**Background**

Firms that survey the ground under house plots do it by screw weight sounding. A screw point on a rod is loaded in steps, turned when it stops sinking, and its depth and half turns are logged. By hand this takes two people and heavy lifting. An operator with its own machines and workshop needs an automatic tracked sounding rig that one person can drive and run. About 120 a year are wanted.

**Goals**

- Sound to 10 m, the method's usual limit, at 250, 500, 750 and 1,000 N, each within 5%.
- Turn the rod at 20 to 30 rpm with 110 N m, and draw it out with 1,900 N.
- Log depth to 10 mm, with load and half turns.
- Travel at 2.5 km/h or more, and climb and hold on a 15° loading ramp.
- Stop and stay put when the operator lets go.
- Stand plumb on ground that slopes up to 3°.

**Constraints**

- Ready to travel: pass a 1,000 mm gap, at most 2,000 mm long and 1,700 mm high.
- At most 400 kg, with a mean ground pressure below 25 kPa.
- Nothing lifted by hand in daily use weighs over 10 kg.
- Each handle used to steer takes 250 N downward.
- Test supply: 100 V single phase from a 15 A outlet or separate generator, 1,100 W running. Travel needs no cord.
- Rods are 19 mm in diameter. Screw points to JIS A 1221 are 33.3 mm wide and 200 mm long, with a 20 mm long M14 male thread.
- Work outdoors in rain and mud.
- Worn parts can be changed in the operator's workshop without welding.

**Design reasoning**

## What the ground asks of the machine

The heaviest test load is 1,000 N, the weight of 102 kg. Drawing out adds 1,900 N to that weight, so the lift must pull 2,900 N. The chuck must carry thrust both ways and 110 N m.

## Rod length sets the height

With 750 mm rods the head travels 795 mm between its stops and 769 mm between its limit sensors. The column's cap bolts then end at 1,516 mm. Rods of 1 m would save joints but add 250 mm, making 1,766 mm against the 1,700 mm limit.

Fourteen rods reach 10 m. With the head at its lower sensor the top rod's foot is 114 mm below ground; 13 more rods and the point give 114 + 9,750 + 200 = 10,064 mm.

## The head is the test weight

| Choice | Taken | Rejected, and why |
|---|---|---|
| Load | A 102 kg head, partly held back | Separate ballast: the head's 68 kg of machinery would come on top, taking the 355 kg tally of pieces to 423 kg against the 400 kg limit |
| Lift | Sprocket climbing a fixed chain | Fine-pitch screw: self-locking, so the head could not sink by its own weight |
| Grip | Balls in grooved rods | Friction jaws: 110 N m / 9.5 mm = 11.6 kN, or 77 kN of clamping at a friction of 0.15 |
| Jacks | Fold lengthwise | Sideways they reach 487 mm from the centreline; with the control box at 557 mm that is 1,044 mm |

Four weights of about 7.8 kg hang on the head's front, so each can be lifted off by hand. A trim bar brings the head to 102 kg.

## Letting the head sink, but never fall

The lift motor drives a powder clutch through 18, 24 and 42 teeth. A second path of two 54-tooth gears, with a one-way clutch, turns the clutch's output the opposite way.

- Raising: the one-way clutch locks and the second path lifts.
- Testing: the motor runs backward and the slipping powder clutch holds back part of the weight. The head cannot sink faster than the motor allows.
- Power off: the motor's spring brake holds the head through the one-way clutch.

For the 250 N step the clutch carries 750 N × 48 mm / 7 = 5.1 N m of its 6 N m. The sprocket's involute teeth keep the 48 mm lever constant, so the load does not pulse.

## Keeping an offset pull straight

The rod stands 250 mm in front of the column's centre and the chain 54 mm behind it. Drawing out at 1,900 N gives 1,900 × 304 / 256 = 2,260 N at each level of guide rollers, or 1,130 N a roller, before the head's own offset weight. Eight 26 mm rollers run on two rails, which are milled after welding so that they are straight and parallel. Shimmed bronze pads centre the head sideways.

## A chuck that locks by itself

Three 12 mm balls enter grooves in the rod. A sprung sleeve keeps them in; pushing it down 10 mm frees them. The hollow spindle has two radial bearings for the chain's pull and two thrust bearings, one for each direction. The motor's sprocket sits on a quill with its own bearings, so chain pull stays off the gear motor.

## What each axis needs and has

| Axis | Needed | Available |
|---|---|---|
| Lift | 2,900 N | 2.25 N m × 10 × 7 / 0.048 m = 3,280 N before losses; limited to 4,300 N peak, 206 N m at a reducer good for 260 |
| Chuck | 110 N m | 2.25 × 40 × 1.5 = 135 N m before losses; limited to 125, or 83 at a one-way clutch rated 85 |
| Tracks | 355 kg × 9.81 × sin 15° = 900 N | 280 N m / 0.115 m = 2,430 N |
| Front jacks | 1,900 N × 0.81 / 2 = 770 N each, plus the rig's weight | Tr28 screws |

## Driving through the gap

A petrol engine frees travel from the cord. It drives a bought transaxle by V-belt: 3,600 rpm × 67 / 106 / 32 = 71 rpm, and 720 mm a turn gives 3.1 km/h. Tracks 130 mm wide over a 600 mm wheelbase press with 355 × 9.81 / 0.156 m² = 22.3 kPa; 100 mm tracks would give 29.0.

One bar under the grips tightens the belt and frees the transaxle's spring brake. Let go, it does the reverse. The handlebar is 25.4 × 2 mm tube. If one leg carried 250 N from the grip's end, its foot would see 250 × 591 / 798 mm³ = 185 MPa, which S355 takes.

The deck is notched and the rod guide open at the front, so the rig can back away from a stuck string once the head is lifted clear of it.

## Shapes for 120 a year

| Pieces | Material | Process and what it asks |
|---|---|---|
| Most of the chassis, deck, base and head frame | mild steel S235 | Laser, saw and brake, then welded; flat parts and square tubes |
| Column, rails, guides, handlebar | structural steel S355 | Sawn, cut or bent; rails milled on the column |
| Box, covers, rod rack | steel DC01 | Laser and brake; relieved corners |
| Wheel halves | cast iron | Sand cast; one pattern serves 960 a year, drafted from its parting |
| Track rollers | cast iron | Turned from bar |
| Gears, quill, chuck housing | steel C45 | Turned; gears hobbed |
| Rods, spindle, sleeve, lift sprocket | alloy steel 42CrMo4 | Sawn or turned; contact faces hardened |
| Rail pads | phosphor bronze | Turned |
| Motor riser, mounting plate | aluminium 6061-T6 | Turned; laser-cut |

Engine, transaxle, tracks, motors, inverters, clutches, reducer, chains, bearings and jack screws are bought, so the operator can replace them.

## One cable to the head

Power and signals share one 18 mm cable with a 24-pole plug at each end. It hangs in a loop long enough for the stroke. On the head it enters a sealed junction box, and every lead leaves by a gland. Sheathed wires work the belt, brake, throttle and steering. The stop button drops both inverters and the lift brake's supply.

## Building and repairing it

1. Weld the chassis, with a bar through the axle bosses to line them up; bolt in the rocker axle, then fit handlebar, transaxle, engine, wheels and tracks.
2. Bolt on the deck with its rod rack; add the jacks, then the belt guard.
3. Clamp on the base with its column, lower the complete head over it, then fit cap and chain.
4. Fit the control box in its tray, plug in and calibrate.

The idler beam slides back 30 mm to change a track. With the rig on its jacks, the rocker axle slides out sideways, tracks on, once its two boss bolts and one end bolt are out. The belt guard slides out with the track on. The control box moves 433 mm along its bar, clear of the lift.

## Check against the brief

| Target | Verdict |
|---|---|
| 10 m depth | Met on level ground: 10.06 m, though only 9.98 m if all four jacks were run fully out. To be checked on a 3° slope once the load cell has its place: with the highest jack out no further than on level ground, and the rod 1.12 m from its foot, 10.064 − 1.12 × tan 3° = 10.005 m, which leaves only 5 mm for the cell to raise the chuck; more calls for a fifteenth rod |
| Load steps within 5% | Likely missed at 250 N, where a 2% clutch error is 15 N, or 6%. A load cell at the chuck must correct the clutch current; its place and the height it adds have to be worked out, and all four steps tested. At 1,000 N the clutch has nothing left to release, so drag must be made up with trim weight |
| 110 N m, 20 to 30 rpm | Speed met: 400 W / 2.25 N m = 178 rad/s, or 1,700 rpm; 1,700 / 40 / 1.5 = 28 rpm, set to 27; torque to be tested, as it needs 81% efficiency at the motor's rated torque, or else a higher reduction |
| 1,900 N pull | To be tested: continuous duty needs 88% efficiency; the peak setting has reserve, but how long the motor may run at it has to be worked out |
| Logging | Encoder step is 302 / 1,000 = 0.3 mm; 10 mm accuracy to be tested. Half turns are counted by 18 holes in the chuck's sprocket; measured load can't be logged until the cell is in |
| 2.5 km/h | Met: 3.1 |
| 15° ramp | Pull met; tipping and brake hold to be tested, head down |
| Stop on release | To be tested |
| Plumb on 3° | Met: the jacks go 80 mm past level ground, and 1,439 mm between opposite feet × tan 3° = 75 mm. With 25 mm they would give only 1.1° lengthwise and 2.9° across. On level ground each 28 mm screw stands 173 mm up its socket, so 93 mm still guide it when 80 mm are out. The base's levelling screws only lift its rear, so they cannot help when the front is low. Steeper ground needs boards under the feet |
| 1,000 mm gap | Met: 892 mm with a jack handle turned outward |
| Length, height | Met: about 1,750 and 1,516 mm |
| Rods and points | Met: 19 mm rods, tapped M14 24 mm deep for the point's 20 mm thread |
| 400 kg, 25 kPa | Estimated 310 kg; a tally of pieces gives 355 kg and 22 kPa. To be weighed |
| 10 kg lifts | Met: 7.8 kg |
| 250 N on a handle | Met: 185 MPa against a yield of 355 |
| 1,100 W | About 800 / 0.8 + 50 = 1,050 W at an assumed 80% efficiency; to be tested. If it draws more, the lift must slow while the rod turns. The 15 A outlet also asks for a power factor of at least 0.7, to be worked out for the inverters, which may need a choke |
| Rain and mud | To be tested |
| Workshop repair | Met: the rocker axle, on which bushes run, is bolted into bosses on the chassis rails, and the rod guide to lugs on its cross tube. Welded in, neither could be changed without welding. Worn rails mean a new bolted-on column |

Strength still to be shown, and one trade-off:

- The sleeve's ball race sees an estimated 2.6 GPa, and rod ends butt at about 510 MPa at the torque limit. Both need endurance tests before release; if either fails, the 125 N m limit must come down or the faces be made harder.
- Beside the column the box lid cannot swing fully, so it slides off its hinges.

Open point, not yet in the model that follows; it holds up its release:

- load measurement at the chuck; until then clutch currents are set against a gauge, so calibration must be repeated

design.py (build123d, millimetres) builds the pieces and their assembly, and ends with product, the parts list, where each made piece names the folder of its shop programs. Its other words: bodies: what moves as one, the first standing still; joins: how the copies of a body hold; joints: a tree, each at 0 in the pose drawn; stops: copies that meet at the end of a range; couples: gears, screws, belts and cables; springs: their two ends; cables: drawn only; order: each copy with the way it comes from, and how far; show: about six seconds of the product at work; bends: pressed aside as the other moves; digs: goes into the ground; yearly: how many are made in a year; spec: the ratings, loads, sizes and flows of such a product; drives: what moves each axis; tools: tool points with their payload. Part 1 of 6:

FILE: design.py
"""Automatic screw weight sounding rig on a walk-behind rubber-track carrier.

The rod is at the front (-x), the handlebar at the rear, the control box on the left (-y).
The column stands on x = 0, y = 0. Pieces of the head are measured from the underside of its frame.
"""
import math

from build123d import *


FRONT, REAR, LEFT, RIGHT, UP, DOWN = (-1, 0, 0), (1, 0, 0), (0, -1, 0), (0, 1, 0), (0, 0, 1), (0, 0, -1)
SIDES = (-1, 1)
CUT = Mode.SUBTRACT
PITCH = {3: 0.5, 4: 0.7, 5: 0.8, 6: 1, 8: 1.25, 10: 1.5, 12: 1.75, 14: 2}
CLEAR = {3: 3.4, 4: 4.5, 5: 5.5, 6: 6.6, 8: 9, 10: 11, 12: 13.5}
CLINCH = 5.4  # hole for an M4 self-clinching nut
LEAD_IN, PRESS, SLIP_FIT, BEARING_FIT = 0.5, 0.03, 0.02, 0.02  # a bearing's seat is N7
SLIP = 0.4  # a side, where a folded and painted cover goes over its seat

# Tracks and wheels
TRACK_Y, TRACK_W, TRACK_PITCH, TRACK_TEETH = 225, 130, 60, 12
AXLE_Z, WHEEL_R, BELT_R = 135, 105, 121
DRIVE_X, WHEELBASE = 510, 600
IDLER_X = DRIVE_X - WHEELBASE
CORE_T, HUB_L, HUB_D, SPOKES, WHEEL_PARTING = 12, 39, 58, 5, 26
HUB_IN, HUB_OUT = TRACK_Y - CORE_T / 2 - HUB_L, TRACK_Y + CORE_T / 2 + HUB_L
DISC_HUB_D, DISC_HUB_T, IDLER_FLOAT = 62, 11, 0.3  # the idler's disc is faced under the hubs; the outer bearing is pressed home on the spacer, clear of its shoulder
IDLER_IN, IDLER_OUT = TRACK_Y - DISC_HUB_T / 2 - HUB_L, TRACK_Y + DISC_HUB_T / 2 + HUB_L + IDLER_FLOAT
WHEEL_DOWELS = [(0, 22), (0, -22)]  # they share the tooth plate's torque among three keyways
ROCKER_X, ROCKER_Z, ROCKER_ARM, ROCKER_T = 195, 128, 110, 8
ROLLER_D, ROLLER_SPAN, ROLLER_SEAT, ROCKER_FLANGE = 90, 104, 29, 1.5
ROLLER_Z = AXLE_Z - WHEEL_R + ROLLER_D / 2
ROCKER_IN, ROCKER_OUT = 147, TRACK_Y + ROLLER_SPAN / 2 + ROCKER_T
ROCKER_END = ROCKER_OUT + ROCKER_FLANGE + 0.5

# Chassis
TUBE, RAIL_Y, RAIL_Z, RAIL_X0, RAIL_X1 = 40, 125, 132, -40, 422
POST_X, TIE_X, TENSION_Y, BEAM_Y, BUSH_D = (10, 380), 10, 60, 160, 13
AXLE_BORE, AXLE_BOSS_W, AXLE_BOSS_L = 25.1, 40, 30
AXLE_BOLT_Y = RAIL_Y - TUBE / 2 - AXLE_BOSS_L / 2
CASE_X, CASE_BACK, CASE_TOP, BED_T, END_TOP = RAIL_X1 + 8, 590, 245, 6, 225
CASE_BOLTS = [(y, z) for y in (-70, 70) for z in (120, 205)]
BED_BOLTS = [(x, y) for x in (455, 500) for y in (-60, 60)]
GUSSET_Y, GUSSET_Z, GUSSET_FOOT_T, GUSSET_BOLTS = 46.5, 155, 8, [(y, 172) for y in (-22, 22)]
ENGINE_X, ENGINE_Z = 630, CASE_TOP + BED_T + 106
ENGINE_BOLTS = [(x, y) for x in (-66, 96) for y in (-33, 33)]  # GX120 feet, 162 x 66
ENGINE_FOOT_T, ENGINE_SLIDE = 14, 10  # sliding it either way makes up for 8 of belt length
INPUT_X, INPUT_Z, PULLEY_Y, PULLEYS, TRANSAXLE_RATIO = 575, 205, 132, (67, 106), 32
PULLEY_HALF, PULLEY_HUB = 9, 12  # from the belt to a pulley's outer face, and to the shaft's shoulder
SHAFT_END = PULLEY_Y + PULLEY_HALF - 0.5
BELT_CENTRES, BELT_SLOPE = math.hypot(ENGINE_X - INPUT_X, ENGINE_Z - INPUT_Z), math.atan2(ENGINE_Z - INPUT_Z, ENGINE_X - INPUT_X)
TENSIONER_X, TENSIONER_Z, TENSIONER_ARM, TENSIONER_LEAN, TENSIONER_SWING = 696, 330, 68, 65, 36  # the belt has 12 of slack, and the roller can take up 21
TENSIONER_EYE, TENSIONER_STOP, RETURN_SPRING_R, CABLE_STOP = (37, 34), (-35, -15), 11.7, (782, 113, 378)
GUARD_Y, GUARD_BACK_Y, GUARD_T, GUARD_WALL, GUARD_STUD_Y, GUARD_LIFT = 154, 120, 1.5, 31, 98, 138
GUARD_R, GUARD_TOP, GUARD_SLACK, ROLLER_WAY, GUARD_BOLTS = 70, 205, -62, (46, 118), [(64, 20), (112, 20)]  # along and across the belt, from the input shaft
BRAKE_X, BRAKE_Y, BRAKE_Z, BRAKE_ARM, BRAKE_SWING = 555, -120, 205, 64, 36
SELECTOR_Y, SELECTOR_Z, SELECTOR_LEAN, SELECTOR_PIN, GEAR_LEVER_X = -85, 212, 12, 137, 805
GATE_X, GATE_Z, GATE_SLOPE, GATE_Y, KNOB_THREAD = 768, 385, 28, -52, 22
GATE_L, GATE_LANES = 80, [(33, 50, 36), (55, 68, 30)]  # each lane: from, to, half its length

# Handlebar
BAR_D, BAR_BEND, BAR_Y, BAR_FOOT, BAR_KNEE, BAR_END = 25.4, 50, 185, (462, 300), (775, 715), (1048, 214)
BAR_Z = BAR_KNEE[1]
BAR_FLARE = math.atan2(BAR_END[1] - BAR_Y, BAR_END[0] - BAR_KNEE[0])
BAR_SLOPE = math.atan2(BAR_Z - BAR_FOOT[1], BAR_KNEE[0] - BAR_FOOT[0])
BAR_BOLTS = [(335, 272), (385, 272)]
PANEL_T = 2.5
PANEL_Z = BAR_Z + BAR_D / 2 + PANEL_T
HOLDER_X, HOLDER_Y, HOLDER_H, HOLDER_LEAN = 815, 78, 147, 47
HOLDER_BOLTS = [(x, y) for x in (-18, 18) for y in (-52, 52)]
STRAP_KNOB, STRAP_PIVOT, KNEE_GUSSET = (0, -102), (0, 64), 50
CLUTCH_X, CLUTCH_Z, CLUTCH_Y, CLUTCH_DROP, CLUTCH_EYE, CLUTCH_SWING = 907, BAR_Z, 178, 144, 35, 72  # pulled in, it is 57 from the grips
CABLE_LUG, LUG_SLOPE, LUG_T, ADJUSTER = (690, 156, 578), 26, 3, (-24, 16)  # the sheaths of the clutch bar's cables end here; the adjuster's thread, from and to
SHEATH_D, TIES = 5, (300, 165)  # up the handlebar's legs
STEER_X, STEER_PIVOT, THROTTLE_X, GRIP_X = 876, (-22, -36), 927, 935

# Deck
DECK_X0, DECK_X1, DECK_Y, DECK_Z, DECK_T, DECK_TUBE = -480, 815, 300, 325, 3, 30
DECK_UNDER = DECK_Z - DECK_T - DECK_TUBE
NOTCH_X, NOTCH_Y, BAY_X, BAY_Y, SLOT_L = -215, 100, 425, 200, 135
CROSS_X = (NOTCH_X + DECK_TUBE / 2, BAY_X - DECK_TUBE / 2)
DECK_BOLTS = [(x, s * RAIL_Y) for x in (CROSS_X[0], CROSS_X[1]) for s in SIDES]
HATCH_X, HATCH_Y, HATCH_T, DRAIN = 228, 155, 1.5, (92, 138)
HATCH_SCREWS = [(HATCH_X + 9, s * y) for s in SIDES for y in (102, 128)]
GRAB_X, GRAB_Y = -40, 285
SLIDE_Y, SLIDE_Z, SLIDE_X0, SLIDE_X1, SLIDE_D, SLIDE_PAD_T = -255, 362, -175, 585, 22, 4

# Jacks, measured from their pivots
JACK_Y, JACK_Z, JACK_INSET, JACK_OFFSET = 250, 368, 20, 47
SOCKET_D, SOCKET_WALL, SOCKET_L, JACK_SCREW_D, JACK_SCREW_L, JACK_NUT_L = 34, 2.5, 190, 28, 345, 30
JACK_LOCK, JACK_STOWED, JACK_LEAD, RING_X, FIN_T, CHEEK_T = 100, 231, 5, -45, 15, 12
JACK_STROKE, JACK_REACH = 125, 211  # out to the level floor, and as far as it goes: at least 80 past that floor, for a slope of 3 degrees
JACK_TURN = 360 * JACK_STROKE / JACK_LEAD
LOCK_PIN_L, CLIP_AT = 52, 44
JACKS = [(1, -1, True), (1, 1, False), (-1, -1, True), (-1, 1, False)]  # end, side, folded

# Rod rack
RACK_X, RACK_Y0, RACK_Y1, RACK_T, RACK_LEAN = 458, 232, 300, 2, 50
RACK_FRONT, RACK_BACK, RACK_BACK_H, RACK_FLOOR, RACK_POCKET_Z = -125, 162, 300, 375, 300
RACK_SCREWS = [(-118, 258), (-78, 258)]
RACK_TAB = (40, 315)
ROD_D, ROD_L, ROD_THREAD, ROD_SPIGOT, SPARE_RODS = 19, 750, 14, 20, 13
GROOVE_FROM, GROOVE_TO, BALL_D, BALL_R = 688, 712, 12, 13
ROD_CHAMFER, ROD_CHAMFER_ANGLE = 0.5, 30  # leaves the faced ends 112 mm2 to butt on: 510 MPa at the chuck's limit

# Base and column
BASE_Y, BASE_TUBE, BASE_X0, BASE_X1 = 175, 50, -450, 171
BASE_TOP = DECK_Z + BASE_TUBE
FOOT_X0, FOOT_X1, FOOT_T, GUIDE_TUBE_X = -115, 65, 12, -208
ROD_GUIDE_BOLTS = [(13, s * 34) for s in SIDES]  # from the rod
LEVEL_X, CLAMP_X, CLAMP_BOLT_Y = 100, -330, 215
COLUMN, COLUMN_WALL, COLUMN_TOP, PLUG_T = 90, 5, 1500, 20
RAIL_W, RAIL_H, RAIL_FOOT, RAIL_STOCK = 30, 25, 6, 1
COLUMN_VENT = (-29, 720)
PLUG_BOLTS = [(x, y) for x in (-22, 22) for y in (-22, 22)]
CAP_T = 8

# Head
HEAD_Z, LIFT_RANGE, ROD_X = 815, (-425, 370), -250  # the limit sensors trip 6 before the lower stop and 20 before the upper: 769 of stroke for a rod of 750
FRAME_X0, FRAME_X1, FRAME_Y, FRAME_H, FRAME_T = -385, 143, 112, 72, 6
FRAME_IN, FRAME_SEAM = FRAME_Y - FRAME_T, 45
TABLE_Z, TABLE_Y = FRAME_H + 10, 120
GUIDE_X, GUIDE_T, GUIDE_H, GUIDE_CAP_T = 54, 6, 301, 6
TOP_SENSOR, LOW_SENSOR, SENSOR_T, SENSOR_FACE = (-72, 275), (94, 34), 6, 10  # the upper one is on the guide's front and looks sideways at a vane
VANE_GAP, OVERRUN, BUFFERS = 5, 20, [(x, y) for x in (-36, 36) for y in (-68, 68)]
VANE_H = COLUMN_TOP - HEAD_Z - LIFT_RANGE[1] - TOP_SENSOR[1] - SENSOR_FACE + OVERRUN
BUFFER_H = COLUMN_TOP - HEAD_Z - GUIDE_H - GUIDE_CAP_T - LIFT_RANGE[1]
FOLLOWER_D, FOLLOWER_Z, FOLLOWER_Y = 26, (30, 286), 65
FOLLOWER_STUD, FOLLOWER_SHANK, FOLLOWER_PITCH, PAD_SHIM = 23, 11, 1.25, 1  # CF10-1, M10 x 1.25
FOLLOWER_X = RAIL_W / 2 + FOLLOWER_D / 2 + 0.1
GUARD_SCREWS = [(x, s * (FRAME_Y - FRAME_T / 2)) for x in (-310, -80) for s in SIDES]
WEIGHT, WEIGHT_H, WEIGHT_T, WEIGHT_CORNER, WEIGHT_Z, WEIGHTS = 200, 200, 25, 22, 41, 4
TRIM_X, TRIM_H, TRIM_SCREWS = FRAME_X0 + WEIGHT_T + 20, 40, [(0, -70), (0, 70)]
HOOK_D, HOOK_Y, HOOK_Z, HOOK_X = 14, WEIGHT / 2 + 7.3, TABLE_Z + 10, -285
HANDLE_X, HANDLE_Y, HANDLE_SPAN, BOX_HANDLE_SPAN = -205, 97, 100, 113

# Lift unit
CHAIN_PITCH, CHAIN_ROLLER, LIFT_TEETH, CHAIN_LINKS = 15.875, 10.16, 19, (-30, 27)  # ISO 606 10A
LIFT_R = CHAIN_PITCH * LIFT_TEETH / (2 * math.pi)
CHAIN_X, LIFT_X, LIFT_Z = 54, 102, 135
ANCHOR_Z = [HEAD_Z + LIFT_Z + (CHAIN_LINKS[0] - 1) * CHAIN_PITCH, HEAD_Z + LIFT_Z + (CHAIN_LINKS[1] + 1) * CHAIN_PITCH]
ANCHOR_SCREWS, ANCHOR_HOLE, TAKE_UP_H, TAKE_UP_THREAD = (16, 32), 5.2, 45, 28  # the upper end can be drawn up 10 and let down 5
LINK_PIN, LINK_IN, LINK_OUT = 5.08, 6.75, 8.75  # a connecting link's pins, and the faces of its plates
MODULE, BACKLASH, PINION_TEETH, IDLER_TEETH, INPUT_TEETH, BYPASS_TEETH, PLANETARY = 2, 0.15, 18, 24, 42, 54, 7
TRAIN = (math.sin(math.radians(6)), 0, math.cos(math.radians(6)))  # from the clutch toward the motor
MOTOR_X, MOTOR_Z = LIFT_X + TRAIN[0] * MODULE * BYPASS_TEETH, LIFT_Z + TRAIN[2] * MODULE * BYPASS_TEETH
STUD_X, STUD_Z = (c + t * MODULE * (INPUT_TEETH + IDLER_TEETH) / 2 for c, t in ((LIFT_X, TRAIN[0]), (LIFT_Z, TRAIN[2])))
CASE_X0, CASE_X1, CASE_H, PLATE_T = 44, 172, 302, 8
BULKHEAD_Y = FRAME_IN + PLATE_T
GEARS_A, GEARS_B, GEARS_END, GEAR_COVER_Y = 116, 133, 147, 156
LIFT_KEY_L, CHUCK_KEY_L = 28, 14
SPLINES, SPLINE_ROOT, SPLINE_TIP, SPLINE_W = 6, 21, 25, 5  # ISO 14, centred on its root
SQUARE = [(-1, -1), (1, -1), (1, 1), (-1, 1)]
MOTOR_SCREWS, CLUTCH_SCREWS, REDUCER_SCREWS = ([(a * k, b * k) for a, b in SQUARE] for k in (36, 25, 26))
FLOOR_X0, FLOOR_X1, FLOOR_Y, FLOOR_Z, HOOD_Z = 54, 168, -127, FRAME_H + PLATE_T, 192
STAND_Y, STAND_T, STAND_SCREWS, STAND_DOWELS = 13, 12, (-22, 18), (-34, 30)  # the dowelled stands are bored in line with the bulkhead
HOOD_SCREWS = [(-48, 76), (46, 76), *((FLOOR_Y - PLATE_T / 2, z) for z in (86, 181))]
END_SCREWS, COVER_SCREWS, HOOD_BLOCK = (62, 150), (110, 190, 262), 12
END_SCREW_Z = (FRAME_H + PLATE_T / 2, HOOD_Z - 2 - HOOD_BLOCK / 2)
CONDUIT_Y, CONDUIT_Z, GUIDE_PAD, GEAR_WINDOW, GEAR_WINDOW_SIZE = -120, 154, (-13, 119), (118, 106), (56, 38)
SOCKET_Y, SOCKET_Z, GROMMET, GROMMET_H, CAP_CORD = -83, 162, (108, -120), 20, (FRAME_X1 + 8, 22 - FRAME_Y, FRAME_H - 15)
SOCKET_SCREWS, SOCKET_WINDOW = [(a * 35, b * 16) for a, b in SQUARE], (48, 35)  # EN 175301-801 housing, size 6B
HEAD_EARTH, HOOD_EARTH, FLOOR_LEAD = (120, -95), (-36, 112), (84, -80)
JUNCTION_Z, JUNCTION_SIZE, JUNCTION_BASE, JUNCTION_WALL, JUNCTION_GAP = 138, (64, 98, 36), 28, 3, 3  # a sealed box behind the socket
JUNCTION_STUDS, JUNCTION_SCREWS = [(s * 14, y) for s in SIDES for y in (-3, -35)], [(a * 27.5, b * 44.5) for a, b in SQUARE]
CONDUIT_GLAND, MOTOR_GLAND, LEAD_GLAND, LEAD_HOLES, GLAND_H = (14, 12), (-15, 32), (0, -26), [(a * 4, b * 4) for a, b in SQUARE], 25
LIFT_HANDLE_X, LIFT_HANDLE_Z = 108, 172

# Chuck
CHUCK_PITCH, CHUCK_ROLLER, CHUCK_TEETH, CHUCK_MOTOR_TEETH, CHUCK_CENTRES = 12.7, 8.51, 30, 20, 131.5  # ISO 606 08B; 46 links leave 0.6 of slack
CHUCK_MOTOR_X = ROD_X + CHUCK_CENTRES
SPINDLE_D, SPINDLE_HEAD, SPINDLE_BORE, SPINDLE_Z0, SPINDLE_Z1 = 35, 2 * BALL_R + BALL_D, 19.5, 14, 216
HOUSING_Z0, HOUSING_Z1, SPROCKET_Z, SPROCKET_T, SHIM_T = 60, 135, 27, 7, 2
BALL_Z, COLLAR_Z, COLLAR_PIN_Z, SLEEVE_TRAVEL = 178, 196, 203, 10
SLEEVE_Z, SLEEVE_LAND, SLEEVE_RECESS = HOUSING_Z1 + SLEEVE_TRAVEL, SPINDLE_HEAD + 0.1, ROD_D + 2 * BALL_D + 0.5
RACE_R, RACE_DEPTH = 6.5, 0.25  # the ground race in the sleeve's land
COUNT_HOLES, COUNT_R, COUNT_D, COUNT_GAP = 18, 46, 9, 0.7
RISER_H, KEY_SEAT, SPINDLE_THREAD, SPINDLE_PITCH = 30, (27.5, 59.5), 10, 1.5
QUILL_D, QUILL_Z0, QUILL_KEY_SEAT, QUILL_BEARINGS, QUILL_CLUTCH_Z, CHAIN_TAKE_UP = 30, 4, (18, 43), (44, 76), 92, 4
HOUSING_SCREWS, CHUCK_MOTOR_SCREWS = ([(a * k, b * k) for a, b in SQUARE] for k in (32, 45))
ROD_Z = HEAD_Z + BALL_Z - GROOVE_FROM

# Control box
BOX_X0, BOX_X1, BOX_Y0, BOX_Y1, BOX_Z0, BOX_Z1, BOX_T = -135, 145, -543, -295, DECK_Z + 4, 692, 2
TRAY_X1, TRAY_Z0, TRAY_Z1 = BOX_X1 + 7, BOX_Z0 - 2, 390
TRAY_ROLLERS, TRAY_ROLLER_D, ROLLER_BLOCK_H, TRAY_BOSS_L, EAR_BOSS_L = (SLIDE_X0 + 14, TRAY_X1 - 14), 16, 18, 30, 12
CORD_HOOK_X, CORD_HOOK_Y, TRAY_HOLE = (-155, 120), -540, (-300, 360)
TOP_L, TOP_W = BOX_X1 - BOX_X0 + 2 * (BOX_T + SLIP), BOX_Y1 - BOX_Y0 + 2 * (BOX_T + SLIP)
BOX_MID = (BOX_X0 + BOX_X1) / 2
HINGE_Y, HINGE_Z, HINGE_X, LID_H = BOX_Y1 + 7 + SLIP, BOX_Z1 + 41, (-76, 86), 36
TOP_SCREWS = [(y, BOX_Z1 - 14) for y in (BOX_Y0 + 16, BOX_Y1 - 16)]
DOOR_SCREWS = [(x, z) for x in (-112, 122) for z in (412, 560)]
FLAP_Y, FLAP_PIN, FLAP_HINGES, LATCH_REACH, MOUNTING_T = BOX_Y0 - 3, (BOX_Y0 - 5, 600), (-86, 92), 52, 5
BOX_HANDLE_Y, BOX_HANDLE_Z, LATCH_Y, LATCH_SCREWS = -415, 655, -505, (622, 634)
BOX_SOCKET_Y, BOX_SOCKET_Z, GLAND_Y, FLAP_KNOB = -480, 440, -345, (0, 632)
BUTTONS = [(x, y) for y in (-500, -452) for x in (-6, 26, 58)] + [(95, -421), (95, -374)]
RESET_BUTTON = BUTTONS[-1]
STOP_BUTTON, LAMP, TOGGLE, DISPLAY, KEYPAD = (97, -497), (95, -330), (45, -408), (-52, -362), (-75, -480)
UNITS = {"inverter": [(-80, 550), (0, 550)], "supply": [(80, 550)], "filter": [(0, 410)], "contactor": [(80, 410)], "rectifier": [(-62, 410)]}
BREAKER, RECORDER, WALL_UNIT_Z, WALL_UNIT = (-70, 64), (76, 26), 627, (78, 36)  # place and depth; reached through the flap
WALL_STUDS = [(x + s * (WALL_UNIT[0] / 2 + 5), WALL_UNIT_Z) for x, _ in (BREAKER, RECORDER) for s in SIDES]
FAN, FAN_STUDS, FAN_T = (-436, 436), [(a * 20, b * 20) for a, b in SQUARE], 13
UNIT_SCREWS = [(x, z + s * (68 if z > 500 else 46)) for places in UNITS.values() for x, z in places for s in SIDES]
PLATE_SCREWS, EARTH = [(x, z) for x in (-40, 40) for z in (360, 625)], (-112, 470)
BOARD, BOARD_AT, STANDOFF_H = (130, 80), (20, -480), 20
PLUGS = {"supply": (-44, 31), "clutch": (-18, 31), "inverters": (38, 32), "sensors": (-38, -32), "display": (-12, -32), "keypad": (11, -32), "buttons": (40, -32), "recorder": (10, 32), "stop": (-56, -18)}
BOARD_SCREWS = [(a * (BOARD[0] / 2 - 5), b * (BOARD[1] / 2 - 5)) for a, b in SQUARE]


# Sketches and features. A feature is added to, or cut from, the part that is being built.

def plane(axis, level):
    """The sketch plane across an axis: (y, z) across x, (x, z) across y, (x, y) across z."""
    return {"x": Plane.YZ.offset(level), "y": Plane.XZ.offset(-level), "z": Plane.XY.offset(level)}[axis]


def polar(r, degrees):
    return r * math.cos(math.radians(degrees)), r * math.sin(math.radians(degrees))


def route(corners, closed=False):
    """Lines through (point, radius) corners, with an arc at each that has a radius."""
    edges, ends = [], []
    for k, (p, r) in enumerate(corners):
        if r:
            u, v = ((corners[(k + s) % len(corners)][0] - p).normalized() for s in SIDES)
            half = math.acos(u.dot(v)) / 2
            ends.append((p + u * (r / math.tan(half)), p + (u + v).normalized() * (r / math.sin(half) - r), p + v * (r / math.tan(half))))
        else:
            ends.append((p, None, p))
    for k, (a, mid, b) in enumerate(ends):
        if mid is not None:
            edges.append(Edge.make_three_point_arc(a, mid, b))
        if (closed or k + 1 < len(ends)) and (ends[(k + 1) % len(ends)][0] - b).length > 1e-6:
            edges.append(Edge.make_line(b, ends[(k + 1) % len(ends)][0]))
    return Wire(edges)


def outline(*points):
    """A face from (u, v) or (u, v, corner radius)."""
    return Face(route([(Vector(*p[:2]), p[2] if len(p) > 2 else 0) for p in points], closed=True))


def rectangle(u0, u1, v0, v1, r=0):
    (u0, u1), (v0, v1) = sorted((u0, u1)), sorted((v0, v1))
    return outline((u0, v0, r), (u1, v0, r), (u1, v1, r), (u0, v1, r))


def circle(d, u=0, v=0):
    return Face(Wire.make_circle(d / 2, Plane(origin=(u, v, 0))))


def folded(t, *points, r=None):
    """The section of a bent sheet: one face runs through the points, and the metal lies to its left."""
    r, points = r or t, [Vector(*p) for p in points]
    ways = [(b - a).normalized() for a, b in zip(points, points[1:])]
    near, far = [], []
    for p, a, b in zip(points, [ways[0], *ways], [*ways, ways[-1]]):
        turn = a.cross(b).Z
        q = p + Vector(-a.Y - b.Y, a.X + b.X) * (t / (1 + a.dot(b)))
        radii = (0, 0) if abs(turn) < 1e-9 else (r + t, r) if turn > 0 else (r, r + t)
        near.append((p.X, p.Y, radii[0]))
        far.append((q.X, q.Y, radii[1]))
    return outline(*near, *far[::-1])


def prism(axis, face, a, b, mode=Mode.ADD):
    way = {"x": REAR, "y": RIGHT, "z": UP}[axis]
    extrude(plane(axis, min(a, b)) * face, amount=abs(b - a), dir=way, mode=mode)


def block(x0, x1, y0, y1, z0, z1, r=0, axis="z", mode=Mode.ADD):
    """A box whose edges along the axis are rounded."""
    spans = {"x": (x0, x1), "y": (y0, y1), "z": (z0, z1)}
    along = spans.pop(axis)
    prism(axis, rectangle(*(v for span in spans.values() for v in span), r), *along, mode)


def rounds(axis, spots, d, a, b, mode=Mode.ADD):
    extrude([plane(axis, min(a, b)) * circle(d, *s) for s in spots], amount=abs(b - a), dir={"x": REAR, "y": RIGHT, "z": UP}[axis], mode=mode)


def holes(axis, spots, d, a, b):
    rounds(axis, spots, d, a, b, CUT)


def slots(axis, spots, d, back, ahead, a, b):
    """Holes drawn out along the sketch's first axis."""
    for u, v in spots:
        prism(axis, Pos(u + back, v) * loop(d / 2, d / 2, ahead - back), a, b, CUT)


def spun(axis, spot, points, mode=Mode.ADD):
    """Revolves (radius, place along the axis[, corner radius]) about a line through the spot."""
    way, side = {"x": (REAR, RIGHT), "y": (RIGHT, UP), "z": (UP, REAR)}[axis]
    origin = plane(axis, 0).from_local_coords((*spot, 0))
    revolve(Plane(origin, side, Vector(side).cross(Vector(way))) * outline(*points), Axis(origin, way), mode=mode)


def tapped(axis, spots, d, mouth, end):
    """Blind threads; the tap drill runs on for three pitches and ends in its point."""
    way, core = math.copysign(1, end - mouth), round(d - PITCH[d] + 0.01, 1) / 2
    floor = end + way * 3 * PITCH[d]
    for spot in spots:
        spun(axis, spot, [(0, mouth), (d / 2, mouth), (d / 2, end), (core, end), (core, floor), (0, floor + way * 0.6 * core)], CUT)


def countersunk(axis, spots, d, face, back):
    way = math.copysign(1, back - face)
    for spot in spots:
        spun(axis, spot, [(0, face), (1.12 * d, face), (CLEAR[d] / 2, face + way * (1.12 * d - CLEAR[d] / 2)), (CLEAR[d] / 2, back), (0, back)], CUT)


def turned(outer, inner=(), start=0, edge=LEAD_IN):
    """A stepped round piece along z: (diameter, end) for each step outside and inside, with lead-ins at both ends."""
    def side(steps, way):
        points = [p for (d, z1), z0 in zip(steps, [start, *(z for _, z in steps)]) for p in ((d / 2, z0), (d / 2, z1))]
        (r0, z0), (r1, z1) = points[0], points[-1]
        first = [(r0 - way * edge, z0), (r0, z0 + edge)] if r0 and edge else [(r0, z0)]
        last = [(r1, z1 - edge), (r1 - way * edge, z1)] if r1 and edge else [(r1, z1)]
        return first + points[1:-1] + last
    spun("z", (0, 0), side(outer, 1) + side(inner or [(0, outer[-1][1])], -1)[::-1])


def box_tube(w, h, wall, length):
    """Cold-formed tube along z from 0."""
    block(-w / 2, w / 2, -h / 2, h / 2, 0, length, 2 * wall)
    block(wall - w / 2, w / 2 - wall, wall - h / 2, h / 2 - wall, 0, length, wall, mode=CUT)


def pipe(d, wall, length):
    rounds("z", [(0, 0)], d, 0, length)
    holes("z", [(0, 0)], d - 2 * wall, 0, length)


def bent_bar(d, r, points, wall=0):
    points = [Vector(*p) for p in points]
    path = route([(p, r if 0 < k < len(points) - 1 else 0) for k, p in enumerate(points)])
    section = Face(Wire.make_circle(d / 2), [Wire.make_circle(d / 2 - wall)] if wall else [])
    sweep(Plane(points[0], z_dir=points[1] - points[0]) * section, path)


def pan(w, h, t, depths):
    """A sheet on z = 0, w x h outside, with flanges up at -x, +x, -y and +y (0: none) and relieved corners."""
    inset = [2.5 * t if d else 0 for d in depths]
    for axis, half, (lo, hi), other, (a, b) in (("y", w / 2, depths[:2], h / 2, inset[2:]), ("x", h / 2, depths[2:], w / 2, inset[:2])):
        prism(axis, folded(t, *([(-half, lo)] if lo else []), (-half, 0), (half, 0), *([(half, hi)] if hi else [])), a - other, other - b)


def hexagon(flats):
    return outline(*(polar(flats / math.sqrt(3), 60 * k) for k in range(6)))


def toothed(teeth, flank):
    """A wheel with a tooth on +x. flank: three (radius, degrees from the tooth's middle) from root to tip; a fourth, first, starts a straight."""
    edges, step = [], 360 / teeth
    for k in range(teeth):
        up, down = ([Vector(*polar(r, k * step + s * a)) for r, a in flank] for s in SIDES)
        for points in (up, down):
            edges += [Edge.make_three_point_arc(*points[-3:]), *([Edge.make_line(*points[:2])] if len(flank) > 3 else [])]
        edges.append(Edge.make_three_point_arc(up[-1], polar(flank[-1][0], k * step), down[-1]))
        edges.append(Edge.make_three_point_arc(down[0], polar(flank[0][0], (k + 0.5) * step), polar(flank[0][0], (k + 1) * step - flank[0][1])))
    return Face(Wire(edges))


def spur(teeth):
    """Involute teeth, 20 degrees."""
    pitch, pressure = MODULE * teeth / 2, math.radians(20)
    base, root, tip = pitch * math.cos(pressure), pitch - 1.25 * MODULE, pitch + MODULE

    def half(r):
        a = math.acos(base / r)
        return math.degrees((math.pi * MODULE / 2 - BACKLASH) / (2 * pitch) + math.tan(pressure) - pressure - math.tan(a) + a)
    start = max(base, root + 0.7)
    return toothed(teeth, [(root, half(start) + math.degrees(0.45 / root)), *((r, half(r)) for r in (start, (start + tip) / 2, tip))])


def chain_wheel(teeth, seats_r, roller, tip):
    """Roller chain teeth with a seat on +x: seat arcs of 140 degrees, then straight flanks."""
    edges, seat = [], roller / 2 + 0.2
    lip, way = Vector(seats_r, 0) + Vector(*polar(seat, 110)), Vector(*polar(1, 20))
    crest = lip + way * (math.sqrt(lip.dot(way) ** 2 + tip ** 2 - lip.length ** 2) - lip.dot(way))
    for k in range(teeth):
        (a, b), (c, d), (e, f) = ([Vector(p.X, s * p.Y).rotate(Axis.Z, n * 360 / teeth) for p in (lip, crest)] for s, n in ((-1, k), (1, k), (-1, k + 1)))
        edges += [Edge.make_line(b, a), Edge.make_three_point_arc(a, polar(seats_r - seat, k * 360 / teeth), c), Edge.make_line(c, d),
                  Edge.make_three_point_arc(d, polar(tip, (k + 0.5) * 360 / teeth), f)]
    return Face(Wire(edges))


def pin_wheel(teeth, pitch_r, roller):
    """Teeth for a straight chain, with a seat on +x. The flanks are involutes of the pitch circle, each in three arcs, so the lever arm is that radius at every angle."""
    edges, half, roll = [], math.degrees((roller / 2 + 0.2) / pitch_r), 9
    flank = [Vector(*polar(pitch_r - 0.5, half)), Vector(*polar(pitch_r, half))]
    for k in range(6):
        radius = pitch_r * math.radians(roll * (k // 2 + 0.5))
        flank.append(flank[-1] + Vector(*polar(2 * radius * math.sin(math.radians(roll / 4)), half + roll * (k + 0.5) / 2)))
    floor = flank[0].length * math.tan(math.radians(45 - half / 2))
    for k in range(teeth):
        down, up, beyond = ([Vector(p.X, s * p.Y).rotate(Axis.Z, n * 360 / teeth) for p in flank] for s, n in ((-1, k), (1, k), (-1, k + 1)))
        for points in (down, up):
            edges += [Edge.make_line(*points[:2]), *(Edge.make_three_point_arc(*points[j:j + 3]) for j in (1, 3, 5))]
        edges += [Edge.make_three_point_arc(down[0], polar(floor, k * 360 / teeth), up[0]), Edge.make_three_point_arc(up[-1], polar(flank[-1].length, (k + 0.5) * 360 / teeth), beyond[-1])]
    return Face(Wire(edges))


def splines(play=0):
    """Straight-sided splines, with a gap on +x."""
    star = [Rot(0, 0, (k + 0.5) * 360 / SPLINES) * rectangle(0, SPLINE_TIP, play / 2 - SPLINE_W / 2, SPLINE_W / 2 - play / 2) for k in range(SPLINES)]
    return (circle(SPLINE_ROOT - play) + star) & circle(SPLINE_TIP - 8 * play)


def seats_r(teeth):
    return CHUCK_PITCH / (2 * math.sin(math.pi / teeth))


def band(*wheels):
    """The outline anticlockwise round (x, y, radius) wheels; one with a negative radius presses it from outside."""
    pairs = list(zip(wheels, wheels[1:] + wheels[:1]))
    leaves = [math.degrees(math.atan2(b[1] - a[1], b[0] - a[0]) - math.acos((a[2] - b[2]) / math.dist(a[:2], b[:2]))) for a, b in pairs]
    on = lambda wheel, angle: Vector(*wheel[:2]) + Vector(*polar(wheel[2], angle))
    edges = []
    for k, (a, b) in enumerate(pairs):
        wrap = (leaves[k] - leaves[k - 1]) % 360 - 360 * (a[2] < 0)
        edges += [Edge.make_three_point_arc(*(on(a, leaves[k] - wrap * share) for share in (1, 0.5, 0))), Edge.make_line(on(a, leaves[k]), on(b, leaves[k]))]
    return Face(Wire(edges))


def loop(r0, r1, centres):
    return band((0, 0, r0), (centres, 0, r1))


KEYS = {18: (5, 2.3), 20: (6, 2.8), 25: (8, 3.3), 30: (8, 3.3), 35: (10, 3.3)}  # DIN 6885-1: bore: width, depth in the hub; the engine's shaft has a 5 key
LOW_KEYS = {20: (6, 1.6), 25: (8, 2)}  # DIN 6885-3, as in CSK..P one-way clutches
KEY_SEATS = {20: 3.5, 25: 4, 30: 4, 35: 5}  # depth in the shaft


def key_seat(shaft, a, b, rounded=True, high=9, mode=CUT):
    w, floor = KEYS[shaft][0], shaft / 2 - KEY_SEATS[shaft]
    block(floor, floor + high, -w / 2, w / 2, a, b, (w / 2 - 0.01) * rounded, "x", mode)


def keyway(bore, a, b, sizes=KEYS):
    w, depth = sizes[bore]
    block(0, bore / 2 + depth, -w / 2, w / 2, a, b, mode=CUT)


def fitted_key(shaft, a, b):
    """The key that a bought shaft comes with."""
    w, depth = KEYS[shaft]
    block(shaft / 2 - 2, shaft / 2 + depth - 0.3, 0.02 - w / 2, w / 2 - 0.02, a, b)


def at(x, y, z, way=UP, side=None):
    """A place: the piece's z points along way, its x along side."""
    return Location(Plane((x, y, z), side or (RIGHT if abs(way[0]) > 0.9 else REAR), way))


def out(side):
    return 0, side, 0


# Standard parts

def make_cap_screw(d, length):
    head, key = {3: (5.5, 2.5), 4: (7, 3), 5: (8.5, 4), 6: (10, 5), 8: (13, 6), 10: (16, 8)}[d]
    with BuildPart() as p:
        turned([(d, 0), (head, d)], start=-length, edge=0.1 * d)
        prism("z", hexagon(key), 0.45 * d, d, CUT)
    return p.part


def make_button_screw(d, length):
    head, high = 1.9 * d if d < 6 else 1.75 * d, 0.55 * d
    with BuildPart() as p:
        spun("z", (0, 0), [(0, -length), (d / 2, -length), (d / 2, 0), (head / 2, 0), (head / 2, 0.15 * high), (0.45 * head, 0.4 * high), (0.4 * d, high), (0, high)])
        prism("z", hexagon(0.6 * d), 0.3 * high, high, CUT)
    return p.part


def make_countersunk_screw(d, length):
    with BuildPart() as p:
        spun("z", (0, 0), [(0, -length), (d / 2, -length), (d / 2, -0.62 * d), (1.12 * d, 0), (0, 0)])
        prism("z", hexagon(0.6 * d), -0.4 * d, 0, CUT)
    return p.part


HEXAGONS = {4: (7, 2.8, 3.2), 6: (10, 4, 5.2), 8: (13, 5.3, 6.8), 10: (16, 6.4, 8.4), 12: (18, 7.5, 10.8)}  # flats, head, nut


def make_bolt(d, length):
    with BuildPart() as p:
        prism("z", hexagon(HEXAGONS[d][0]), 0, HEXAGONS[d][1])
        rounds("z", [(0, 0)], d, -length, 0)
    return p.part


def make_nut(d):
    with BuildPart() as p:
        prism("z", hexagon(HEXAGONS[d][0]), 0, HEXAGONS[d][2])
        holes("z", [(0, 0)], d, 0, HEXAGONS[d][2])
    return p.part


def make_clinch_nut():
    with BuildPart() as p:
        turned([(CLINCH, 0), (7.9, 2)], [(4, 2)], start=-0.9, edge=0)
    return p.part


def make_nyloc(d):
    flats, _, high = HEXAGONS[d]
    with BuildPart() as p:
        prism("z", hexagon(flats), 0, high)
        spun("z", (0, 0), [(0, high), (0.47 * flats, high), (0.4 * flats, high + 0.3 * d), (0, high + 0.3 * d)])
        holes("z", [(0, 0)], d, 0, 2 * d)
    return p.part


def make_ring(bore, outside, width):
    """A washer, a bearing's ring or a plain bought ring."""
    with BuildPart() as p:
        pipe(outside, (outside - bore) / 2, width)
    return p.part


BEARINGS = {"6004": (20, 27, 42, 12), "6201": (12, 18.4, 32, 10), "6906": (30, 36, 47, 9), "6907": (35, 41.4, 55, 10)}


def make_inner_ring(name):
    bore, middle, _, width = BEARINGS[name]
    return make_ring(bore, middle, width)


def make_outer_ring(name):
    return make_ring(*BEARINGS[name][1:])


def make_dowel(d, length):
    with BuildPart() as p:
        turned([(d, length)], edge=0.3)
    return p.part


def make_threaded_rod(d, length):
    with BuildPart() as p:
        turned([(d, 0)], start=-length)
    return p.part


def make_key(shaft, a, b):
    with BuildPart() as p:
        key_seat(shaft, a, b, high=KEY_SEATS[shaft] + KEYS[shaft][1] - 0.3, mode=Mode.ADD)
    return p.part


def make_low_key(shaft, length):
    """Takes the place of a gear motor's own key, which is too high for the one-way clutch."""
    with BuildPart() as p:
        key_seat(shaft, 0, length, False, KEY_SEATS[shaft] + LOW_KEYS[shaft][1] - 0.2, Mode.ADD)
    return p.part


def make_wing_bolt(length):
    with BuildPart() as p:
        turned([(8, 0), (14, 10)], start=-length)
        prism("y", outline((-6, 2), (6, 2), (21, 12, 4), (17, 23, 4), (4, 10), (-4, 10), (-17, 23, 4), (-21, 12, 4)), -1.5, 1.5)
    return p.part


def make_knob_screw(d, length, head):
    with BuildPart() as p:
        turned([(d, 0), (1.7 * d, 5), (head, 12)], start=-length)
    return p.part


def make_bow_handle(d, span, high):
    with BuildPart() as p:
        bent_bar(d, 1.3 * d, [(-span / 2, 0, 0), (-span / 2, 0, high), (span / 2, 0, high), (span / 2, 0, 0)])
        holes("z", [(s * span / 2, 0) for s in SIDES], 6, 0, 14)
    return p.part


# Tracks and wheels

def along_track(links):
    """Where the track is, so many pitches on from the top of the drive wheel: x runs with it, z points outward."""
    straight, half = WHEELBASE / TRACK_PITCH, TRACK_TEETH / 2
    laps, k = divmod(links, straight + half)
    return Rot(0, 180 * laps, 0) * Pos(WHEELBASE / 2 - max(k - half, 0) * TRACK_PITCH, 0, 0) * Rot(0, min(k, half) * 360 / TRACK_TEETH, 0)


def make_track():
    links = range(int(2 * WHEELBASE / TRACK_PITCH + TRACK_TEETH))
    oval = lambda r: Pos(-WHEELBASE / 2, 0) * loop(r, r, WHEELBASE)
    lugs = [Solid.extrude(plane("z", BELT_R - 5) * outline((-14, s * 4), (8, s * 4), (20, s * TRACK_W / 2), (-4, s * TRACK_W / 2)), (0, 0, 20)) for s in SIDES]
    horns = [Solid.extrude(plane("y", y) * outline((-13, WHEEL_R + 3), (-6, WHEEL_R - 14), (6, WHEEL_R - 14), (13, WHEEL_R + 3)), (0, 9, 0)) for y in (-18, 9)]
    window = Solid.make_box(30, 16, 40, Plane((-15, -8, WHEEL_R - 5)))
    with BuildPart() as p:
        prism("y", oval(BELT_R), -TRACK_W / 2, TRACK_W / 2)
        add([along_track(k + shift) * lug for k in links for lug, shift in zip(lugs, (0.25, 0.75))])
        prism("y", oval(AXLE_Z), -TRACK_W, TRACK_W, Mode.INTERSECT)
        prism("y", oval(WHEEL_R), -TRACK_W, TRACK_W, CUT)
        add([along_track(k + 0.5) * horn for k in links for horn in horns])
        add([along_track(k) * window for k in links], mode=CUT)
    return p.part


def wheel_casting(stock=0):
    """Hub, five spokes and rim, drafted both ways from the parting."""
    mid, hub = WHEEL_PARTING, HUB_D / 2
    spun("z", (0, 0), [(0, -stock), (hub - 0.02 * (mid + stock), -stock), (hub, mid), (hub - 0.02 * (HUB_L + stock - mid), HUB_L + stock), (0, HUB_L + stock)])
    spun("z", (0, 0), [(WHEEL_R - 8.6, 15, 2), (WHEEL_R - 0.3, 15, 2), (WHEEL_R, mid), (WHEEL_R - 0.5, 45, 2), (WHEEL_R - 8.3, 45, 2), (WHEEL_R - 9, mid)])
    flank = [(hub - 9, 16), (hub + 8, 9, 12), (WHEEL_R - 18, 8, 12), (WHEEL_R - 7, 15)]
    plan = plane("z", mid) * outline(*flank, *((q[0], -q[1], *q[2:]) for q in flank[::-1]))
    add([Rot(0, 0, k * 360 / SPOKES) * Solid.extrude_taper(plan, (0, 0, s * 5), 10) for k in range(SPOKES) for s in SIDES])


def make_drive_wheel():
    with BuildPart() as p:
        wheel_casting()
        holes("z", [(0, 0)], 25, 0, HUB_L)
        keyway(25, 0, HUB_L)
        holes("z", WHEEL_DOWELS, 6, 0, 14)
    return p.part


def make_idler_wheel():
    with BuildPart() as p:
        wheel_casting()
        holes("z", [(0, 0)], 30, 0, HUB_L)
        holes("z", [(0, 0)], 42 - BEARING_FIT, HUB_L - 12, HUB_L)  # seat for a 6004
        holes("z", WHEEL_DOWELS, 6, 0, 14)
    return p.part


def spoke_windows():
    for k in range(SPOKES):
        a, half = (k + 0.5) * 360 / SPOKES, 180 / SPOKES
        prism("z", outline((*polar(37, a - half + 15), 5), (*polar(91, a - half + 6), 6), (*polar(95, a), 40), (*polar(91, a + half - 6), 6), (*polar(37, a + half - 15), 5)), 0, CORE_T, CUT)


def make_tooth_plate():
    with BuildPart() as p:
        prism("z", toothed(TRACK_TEETH, [(WHEEL_R, 7), (WHEEL_R + 7, 5.2), (BELT_R - 1, 2.4)]), 0, CORE_T)
        spoke_windows()
        holes("z", [(0, 0)], 25, 0, CORE_T)
        keyway(25, 0, CORE_T)
        holes("z", WHEEL_DOWELS, 6, 0, CORE_T)
    return p.part


def make_idler_disc(faced=True):
    with BuildPart() as p:
        rounds("z", [(0, 0)], 2 * WHEEL_R, 0, CORE_T)
        spoke_windows()
        holes("z", [(0, 0)], 30, 0, CORE_T)
        holes("z", WHEEL_DOWELS, 6, 0, CORE_T)
        if faced:
            holes("z", [(0, 0)], DISC_HUB_D, 0, (CORE_T - DISC_HUB_T) / 2)
            holes("z", [(0, 0)], DISC_HUB_D, (CORE_T + DISC_HUB_T) / 2, CORE_T)
    return p.part


def make_idler_spacer():
    with BuildPart() as p:
        pipe(26, 2.75, IDLER_OUT - IDLER_IN - 24)
    return p.part


def make_axle_washer():
    with BuildPart() as p:
        rounds("z", [(0, 0)], 36, 0, 4)
        holes("z", [(0, 0)], CLEAR[10], 0, 4)
    return p.part


def make_idler_washer():
    with BuildPart() as p:
        rounds("z", [(0, 0)], 26, 0, 4)
        holes("z", [(0, 0)], CLEAR[10], 0, 4)
    return p.part


def make_roller():
    half, seat = ROLLER_SPAN / 2 - 1, 42 - BEARING_FIT  # for two sealed 6004
    with BuildPart() as p:
        turned([(ROLLER_D, -21), (50, 21), (ROLLER_D, half)], [(78, -ROLLER_SEAT - 12), (seat, -ROLLER_SEAT), (37, 2 - ROLLER_SEAT), (25, ROLLER_SEAT - 2), (37, ROLLER_SEAT), (seat, ROLLER_SEAT + 12), (78, half)], start=-half, edge=1)
    return p.part


def make_roller_collar():
    with BuildPart() as p:
        pipe(26, 2.75, ROLLER_SPAN / 2 - ROLLER_SEAT - 12)
    return p.part


def make_roller_pin():
    half = ROLLER_SPAN / 2
    with BuildPart() as p:
        turned([(20, -ROLLER_SEAT), (23.5, ROLLER_SEAT), (20, half)], start=-half)
        for s in SIDES:
            tapped("z", [(0, 0)], 10, s * half, s * (half - 16))
    return p.part


def make_rocker_plate():
    drop = ROLLER_Z - ROCKER_Z
    with BuildPart() as p:
        prism("z", outline((-ROCKER_ARM - 38, drop - 6, 17), (-ROCKER_ARM + 4, drop - 25, 22), (0, -18, 190), (ROCKER_ARM - 4, drop - 25, 22), (ROCKER_ARM + 38, drop - 6, 17), (0, 52, 150)), 0, ROCKER_T)
        holes("z", [(0, 0)], 34.4, 0, ROCKER_T)
        holes("z", [(s * ROCKER_ARM, drop) for s in SIDES], CLEAR[10], 0, ROCKER_T)
    return p.part

def make_rocker_tube():
    with BuildPart() as p:
        pipe(34, 3, ROCKER_OUT - ROCKER_IN)
    return p.part


def make_rocker_bush():
    with BuildPart() as p:
        turned([(35, 0), (28.04, 19.5)], [(25.1, 19.5)], start=-ROCKER_FLANGE, edge=0.3)
    return p.part


def make_rocker_axle():
    half = ROCKER_END
    with BuildPart() as p:
        rounds("z", [(0, 0)], 25, -half, half)
        for s in SIDES:
            tapped("z", [(0, 0)], 10, s * half, s * (half - 20))
        tapped("x", [(0, s * AXLE_BOLT_Y) for s in SIDES], 8, -13, 2)  # level with the axis, where the load bends it least
    return p.part


# Chassis: its tubes are built along z, with their x upward; under the deck

def make_lower_rail():
    with BuildPart() as p:
        box_tube(TUBE, TUBE, 2.5, RAIL_X1 - RAIL_X0)
        holes("y", [(ROCKER_Z - RAIL_Z, ROCKER_X - RAIL_X0)], AXLE_BORE, -TUBE, TUBE)
    return p.part


def make_upper_rail():
    with BuildPart() as p:
        box_tube(TUBE, TUBE, 2.5, BAY_X - NOTCH_X)
        holes("x", [(0, x - NOTCH_X) for x in CROSS_X], BUSH_D, -TUBE, TUBE)
        holes("y", [(0, x - NOTCH_X) for x, _ in BAR_BOLTS], BUSH_D, -TUBE, TUBE)
    return p.part


def make_rail_bush():
    """Keeps a bolt from crushing the tube."""
    with BuildPart() as p:
        pipe(BUSH_D, 2, TUBE)
    return p.part


def make_post():
    with BuildPart() as p:
        box_tube(TUBE, TUBE, 2.5, DECK_UNDER - RAIL_Z - 1.5 * TUBE)
        holes("x", [(0, 50)], 5, 0, TUBE)  # vent
    return p.part


def make_chassis_tie():
    with BuildPart() as p:
        box_tube(TUBE, TUBE, 2.5, 2 * RAIL_Y - TUBE)
        holes("x", [(0, RAIL_Y - TUBE / 2)], 5, -TUBE, 0)  # vent
    return p.part


def make_end_plate():
    with BuildPart() as p:
        block(RAIL_X1, CASE_X, -RAIL_Y - 26, RAIL_Y + 26, 100, END_TOP, 10, "x")
        block(RAIL_X1, CASE_X, -45, 45, 135, 190, 20, "x", CUT)
        holes("x", CASE_BOLTS, CLEAR[10], RAIL_X1, CASE_X)
    return p.part


def make_end_stay():
    """Ties the end plate to the rail and the post, so that the drive's torque doesn't bend it."""
    with BuildPart() as p:
        block(POST_X[1] + TUBE / 2, RAIL_X1, -3, 3, RAIL_Z + TUBE / 2, END_TOP - 3)
    return p.part


def make_axle_boss():
    """On the rail's inner side; its bolt draws the rocker axle hard against the bore."""
    half = AXLE_BOSS_W / 2
    with BuildPart() as p:
        block(-half, half, -half, half, 0, AXLE_BOSS_L)
        holes("z", [(0, 0)], AXLE_BORE, 0, AXLE_BOSS_L)
        holes("x", [(0, AXLE_BOSS_L / 2)], CLEAR[8], -half, 0)
    return p.part


def make_idler_beam():
    with BuildPart() as p:
        box_tube(TUBE, TUBE, 3, 2 * BEAM_Y)
        holes("x", [(0, BEAM_Y + s * TENSION_Y) for s in SIDES], 14, -TUBE, TUBE)
    return p.part


def make_prong():
    with BuildPart() as p:
        box_tube(34, 34, 2.5, 150)
    return p.part


def make_idler_stub():
    end = IDLER_OUT - BEAM_Y - 0.5
    with BuildPart() as p:
        turned([(33.6, 0), (48, 6), (26, IDLER_IN - BEAM_Y), (20, end)], start=-25)
        tapped("z", [(0, 0)], 10, end, end - 20)
    return p.part


def make_engine_bed():
    with BuildPart() as p:
        block(CASE_X + 6, 785, -110, 110, 0, BED_T, 12)
        block(590, 700, -14, 14, 0, BED_T, 13, mode=CUT)
        holes("z", BED_BOLTS, CLEAR[8], 0, BED_T)
        slots("z", about(ENGINE_X, 0, ENGINE_BOLTS), CLEAR[8], -ENGINE_SLIDE, ENGINE_SLIDE, 0, BED_T)
    return p.part


def make_bed_gusset():
    """Props the bed from the transaxle's back, which lifts its first mode well above the engine's 60 Hz."""
    root = CASE_BACK + GUSSET_FOOT_T
    with BuildPart() as p:
        prism("y", outline((root, GUSSET_Z + 5), (root + 15, GUSSET_Z + 5, 10), (755, CASE_TOP - 12, 3), (755, CASE_TOP), (root, CASE_TOP)), -2.5, 2.5)
    return p.part


def make_gusset_foot():
    with BuildPart() as p:
        block(CASE_BACK, CASE_BACK + GUSSET_FOOT_T, -GUSSET_Y - 7, GUSSET_Y + 7, GUSSET_Z, 218, 4, "x")
        holes("x", GUSSET_BOLTS, CLEAR[10], CASE_BACK, CASE_BACK + GUSSET_FOOT_T)
    return p.part


def make_cable_stop():
    """Holds the sheath of the belt clutch's cable."""
    x, y, z = CABLE_STOP
    with BuildPart() as p:
        prism("z", folded(3, (x - 28, y - 17), (x, y - 17), (x, y + 9)), CASE_TOP + BED_T, z + 10)
        holes("x", [(y, z)], 6, x - 3, x)
    return p.part


BUMPER = [(668, -65, 0), (668, -228, 0), (775, -228, 0), (775, 228, 0), (668, 228, 0), (668, 65, 0)]


def make_bumper():
    with BuildPart() as p:
        bent_bar(19, 34, BUMPER, 2)
    return p.part


def make_transaxle():
    """Measured from the axle."""
    front, top, selector = CASE_X - DRIVE_X, CASE_TOP - AXLE_Z, (SELECTOR_Y, SELECTOR_Z - AXLE_Z)
    back, drive_in, cam = CASE_BACK - DRIVE_X, (INPUT_X - DRIVE_X, INPUT_Z - AXLE_Z), (BRAKE_X - DRIVE_X, BRAKE_Z - AXLE_Z)
    with BuildPart() as p:
        prism("y", outline((front, -35), (-32, -72, 45), (back, -62, 50), (back, 92, 6), (15, 92), (10, top), (front, top)), -100, 100)
        rounds("y", [drive_in], 78, 55, 112)
        rounds("y", [drive_in], 78, -100, -55)
        rounds("x", [selector], 34, 70, 116)
        rounds("y", [(0, 0)], 52, -HUB_IN + 14, HUB_IN - 14)
        rounds("y", [cam], 40, BRAKE_Y + 6, -100)
        block(cam[0] - BRAKE_ARM - 5, cam[0] - BRAKE_ARM + 11, BRAKE_Y - 8, -100, top - 10, top - 2, 3)  # holds the brake cable's sheath
        holes("z", [(cam[0] - BRAKE_ARM + 3, BRAKE_Y)], 6, top - 10, top)
        holes("y", [cam], 12.1, BRAKE_Y, -96)
        holes("y", [cam], 20.1, -96.1, -89.9)
        holes("x", [(y, z - AXLE_Z) for y, z in GUSSET_BOLTS], 10, back - 21, back)
        holes("y", [(0, 0)], 32.1, -HUB_IN, HUB_IN)
        holes("y", [(0, 0)], 121, -80.1, 80.1)
        holes("y", [drive_in], 22.1, -62, 62)
        holes("y", [drive_in], 24.1, 70, 112)
        for s in SIDES:
            holes("y", [drive_in], 70, s * 61.9, s * 80.1)
        holes("x", [selector], 18.1, 102, 116)
        holes("x", [selector], 24.1, 101.9, 107.1)
        holes("x", [(y, z - AXLE_Z) for y, z in CASE_BOLTS], 10, front, front + 21)
        holes("z", [(x - DRIVE_X, y) for x, y in BED_BOLTS], 8, top - 18, top)
    return p.part


def make_drive_axle():
    with BuildPart() as p:
        turned([(32, 62), (120, 80), (32, HUB_IN), (25, HUB_OUT - 0.5)], start=0.5)
        fitted_key(25, HUB_IN + 4, HUB_OUT - 4)
        holes("z", [(0, 0)], 10, HUB_OUT - 22, HUB_OUT)
    return p.part


def make_input_shaft():
    with BuildPart() as p:
        turned([(69, -62), (22, 62), (69, 80), (24, PULLEY_Y - PULLEY_HUB), (18, SHAFT_END)], start=-80)
        fitted_key(18, SHAFT_END - 19, SHAFT_END - 1)
        holes("z", [(0, 0)], 8, SHAFT_END - 16, SHAFT_END)
    return p.part


def make_selector():
    """The transaxle's shift shaft, with a socket for the lever."""
    with BuildPart() as p:
        turned([(24, 107), (18, 146)], [(0, 122), (10, 146)], start=102, edge=0)
        holes("y", [(0, SELECTOR_PIN)], 4, -9, 9)
    return p.part


def make_brake_arm():
    """The transaxle's spring holds its brake on; lifting this arm frees it."""
    with BuildPart() as p:
        prism("y", Rot(0, 0, 180 + BRAKE_SWING / 2) * loop(12, 7, BRAKE_ARM), -2.5, 2.5)
        rounds("y", [(0, 0)], 12, -5, -96 - BRAKE_Y)
        rounds("y", [(0, 0)], 20, -96 - BRAKE_Y, -90 - BRAKE_Y)
        holes("y", [polar(BRAKE_ARM, 180 + BRAKE_SWING / 2)], 5, -2.5, 2.5)
    return p.part


def make_crankshaft():
    with BuildPart() as p:
        turned([(40, 49.9), (24, PULLEY_Y - PULLEY_HUB), (18, SHAFT_END)], start=20)
        fitted_key(18, SHAFT_END - 19, SHAFT_END - 1)
        holes("z", [(0, 0)], 8, SHAFT_END - 16, SHAFT_END)
    return p.part
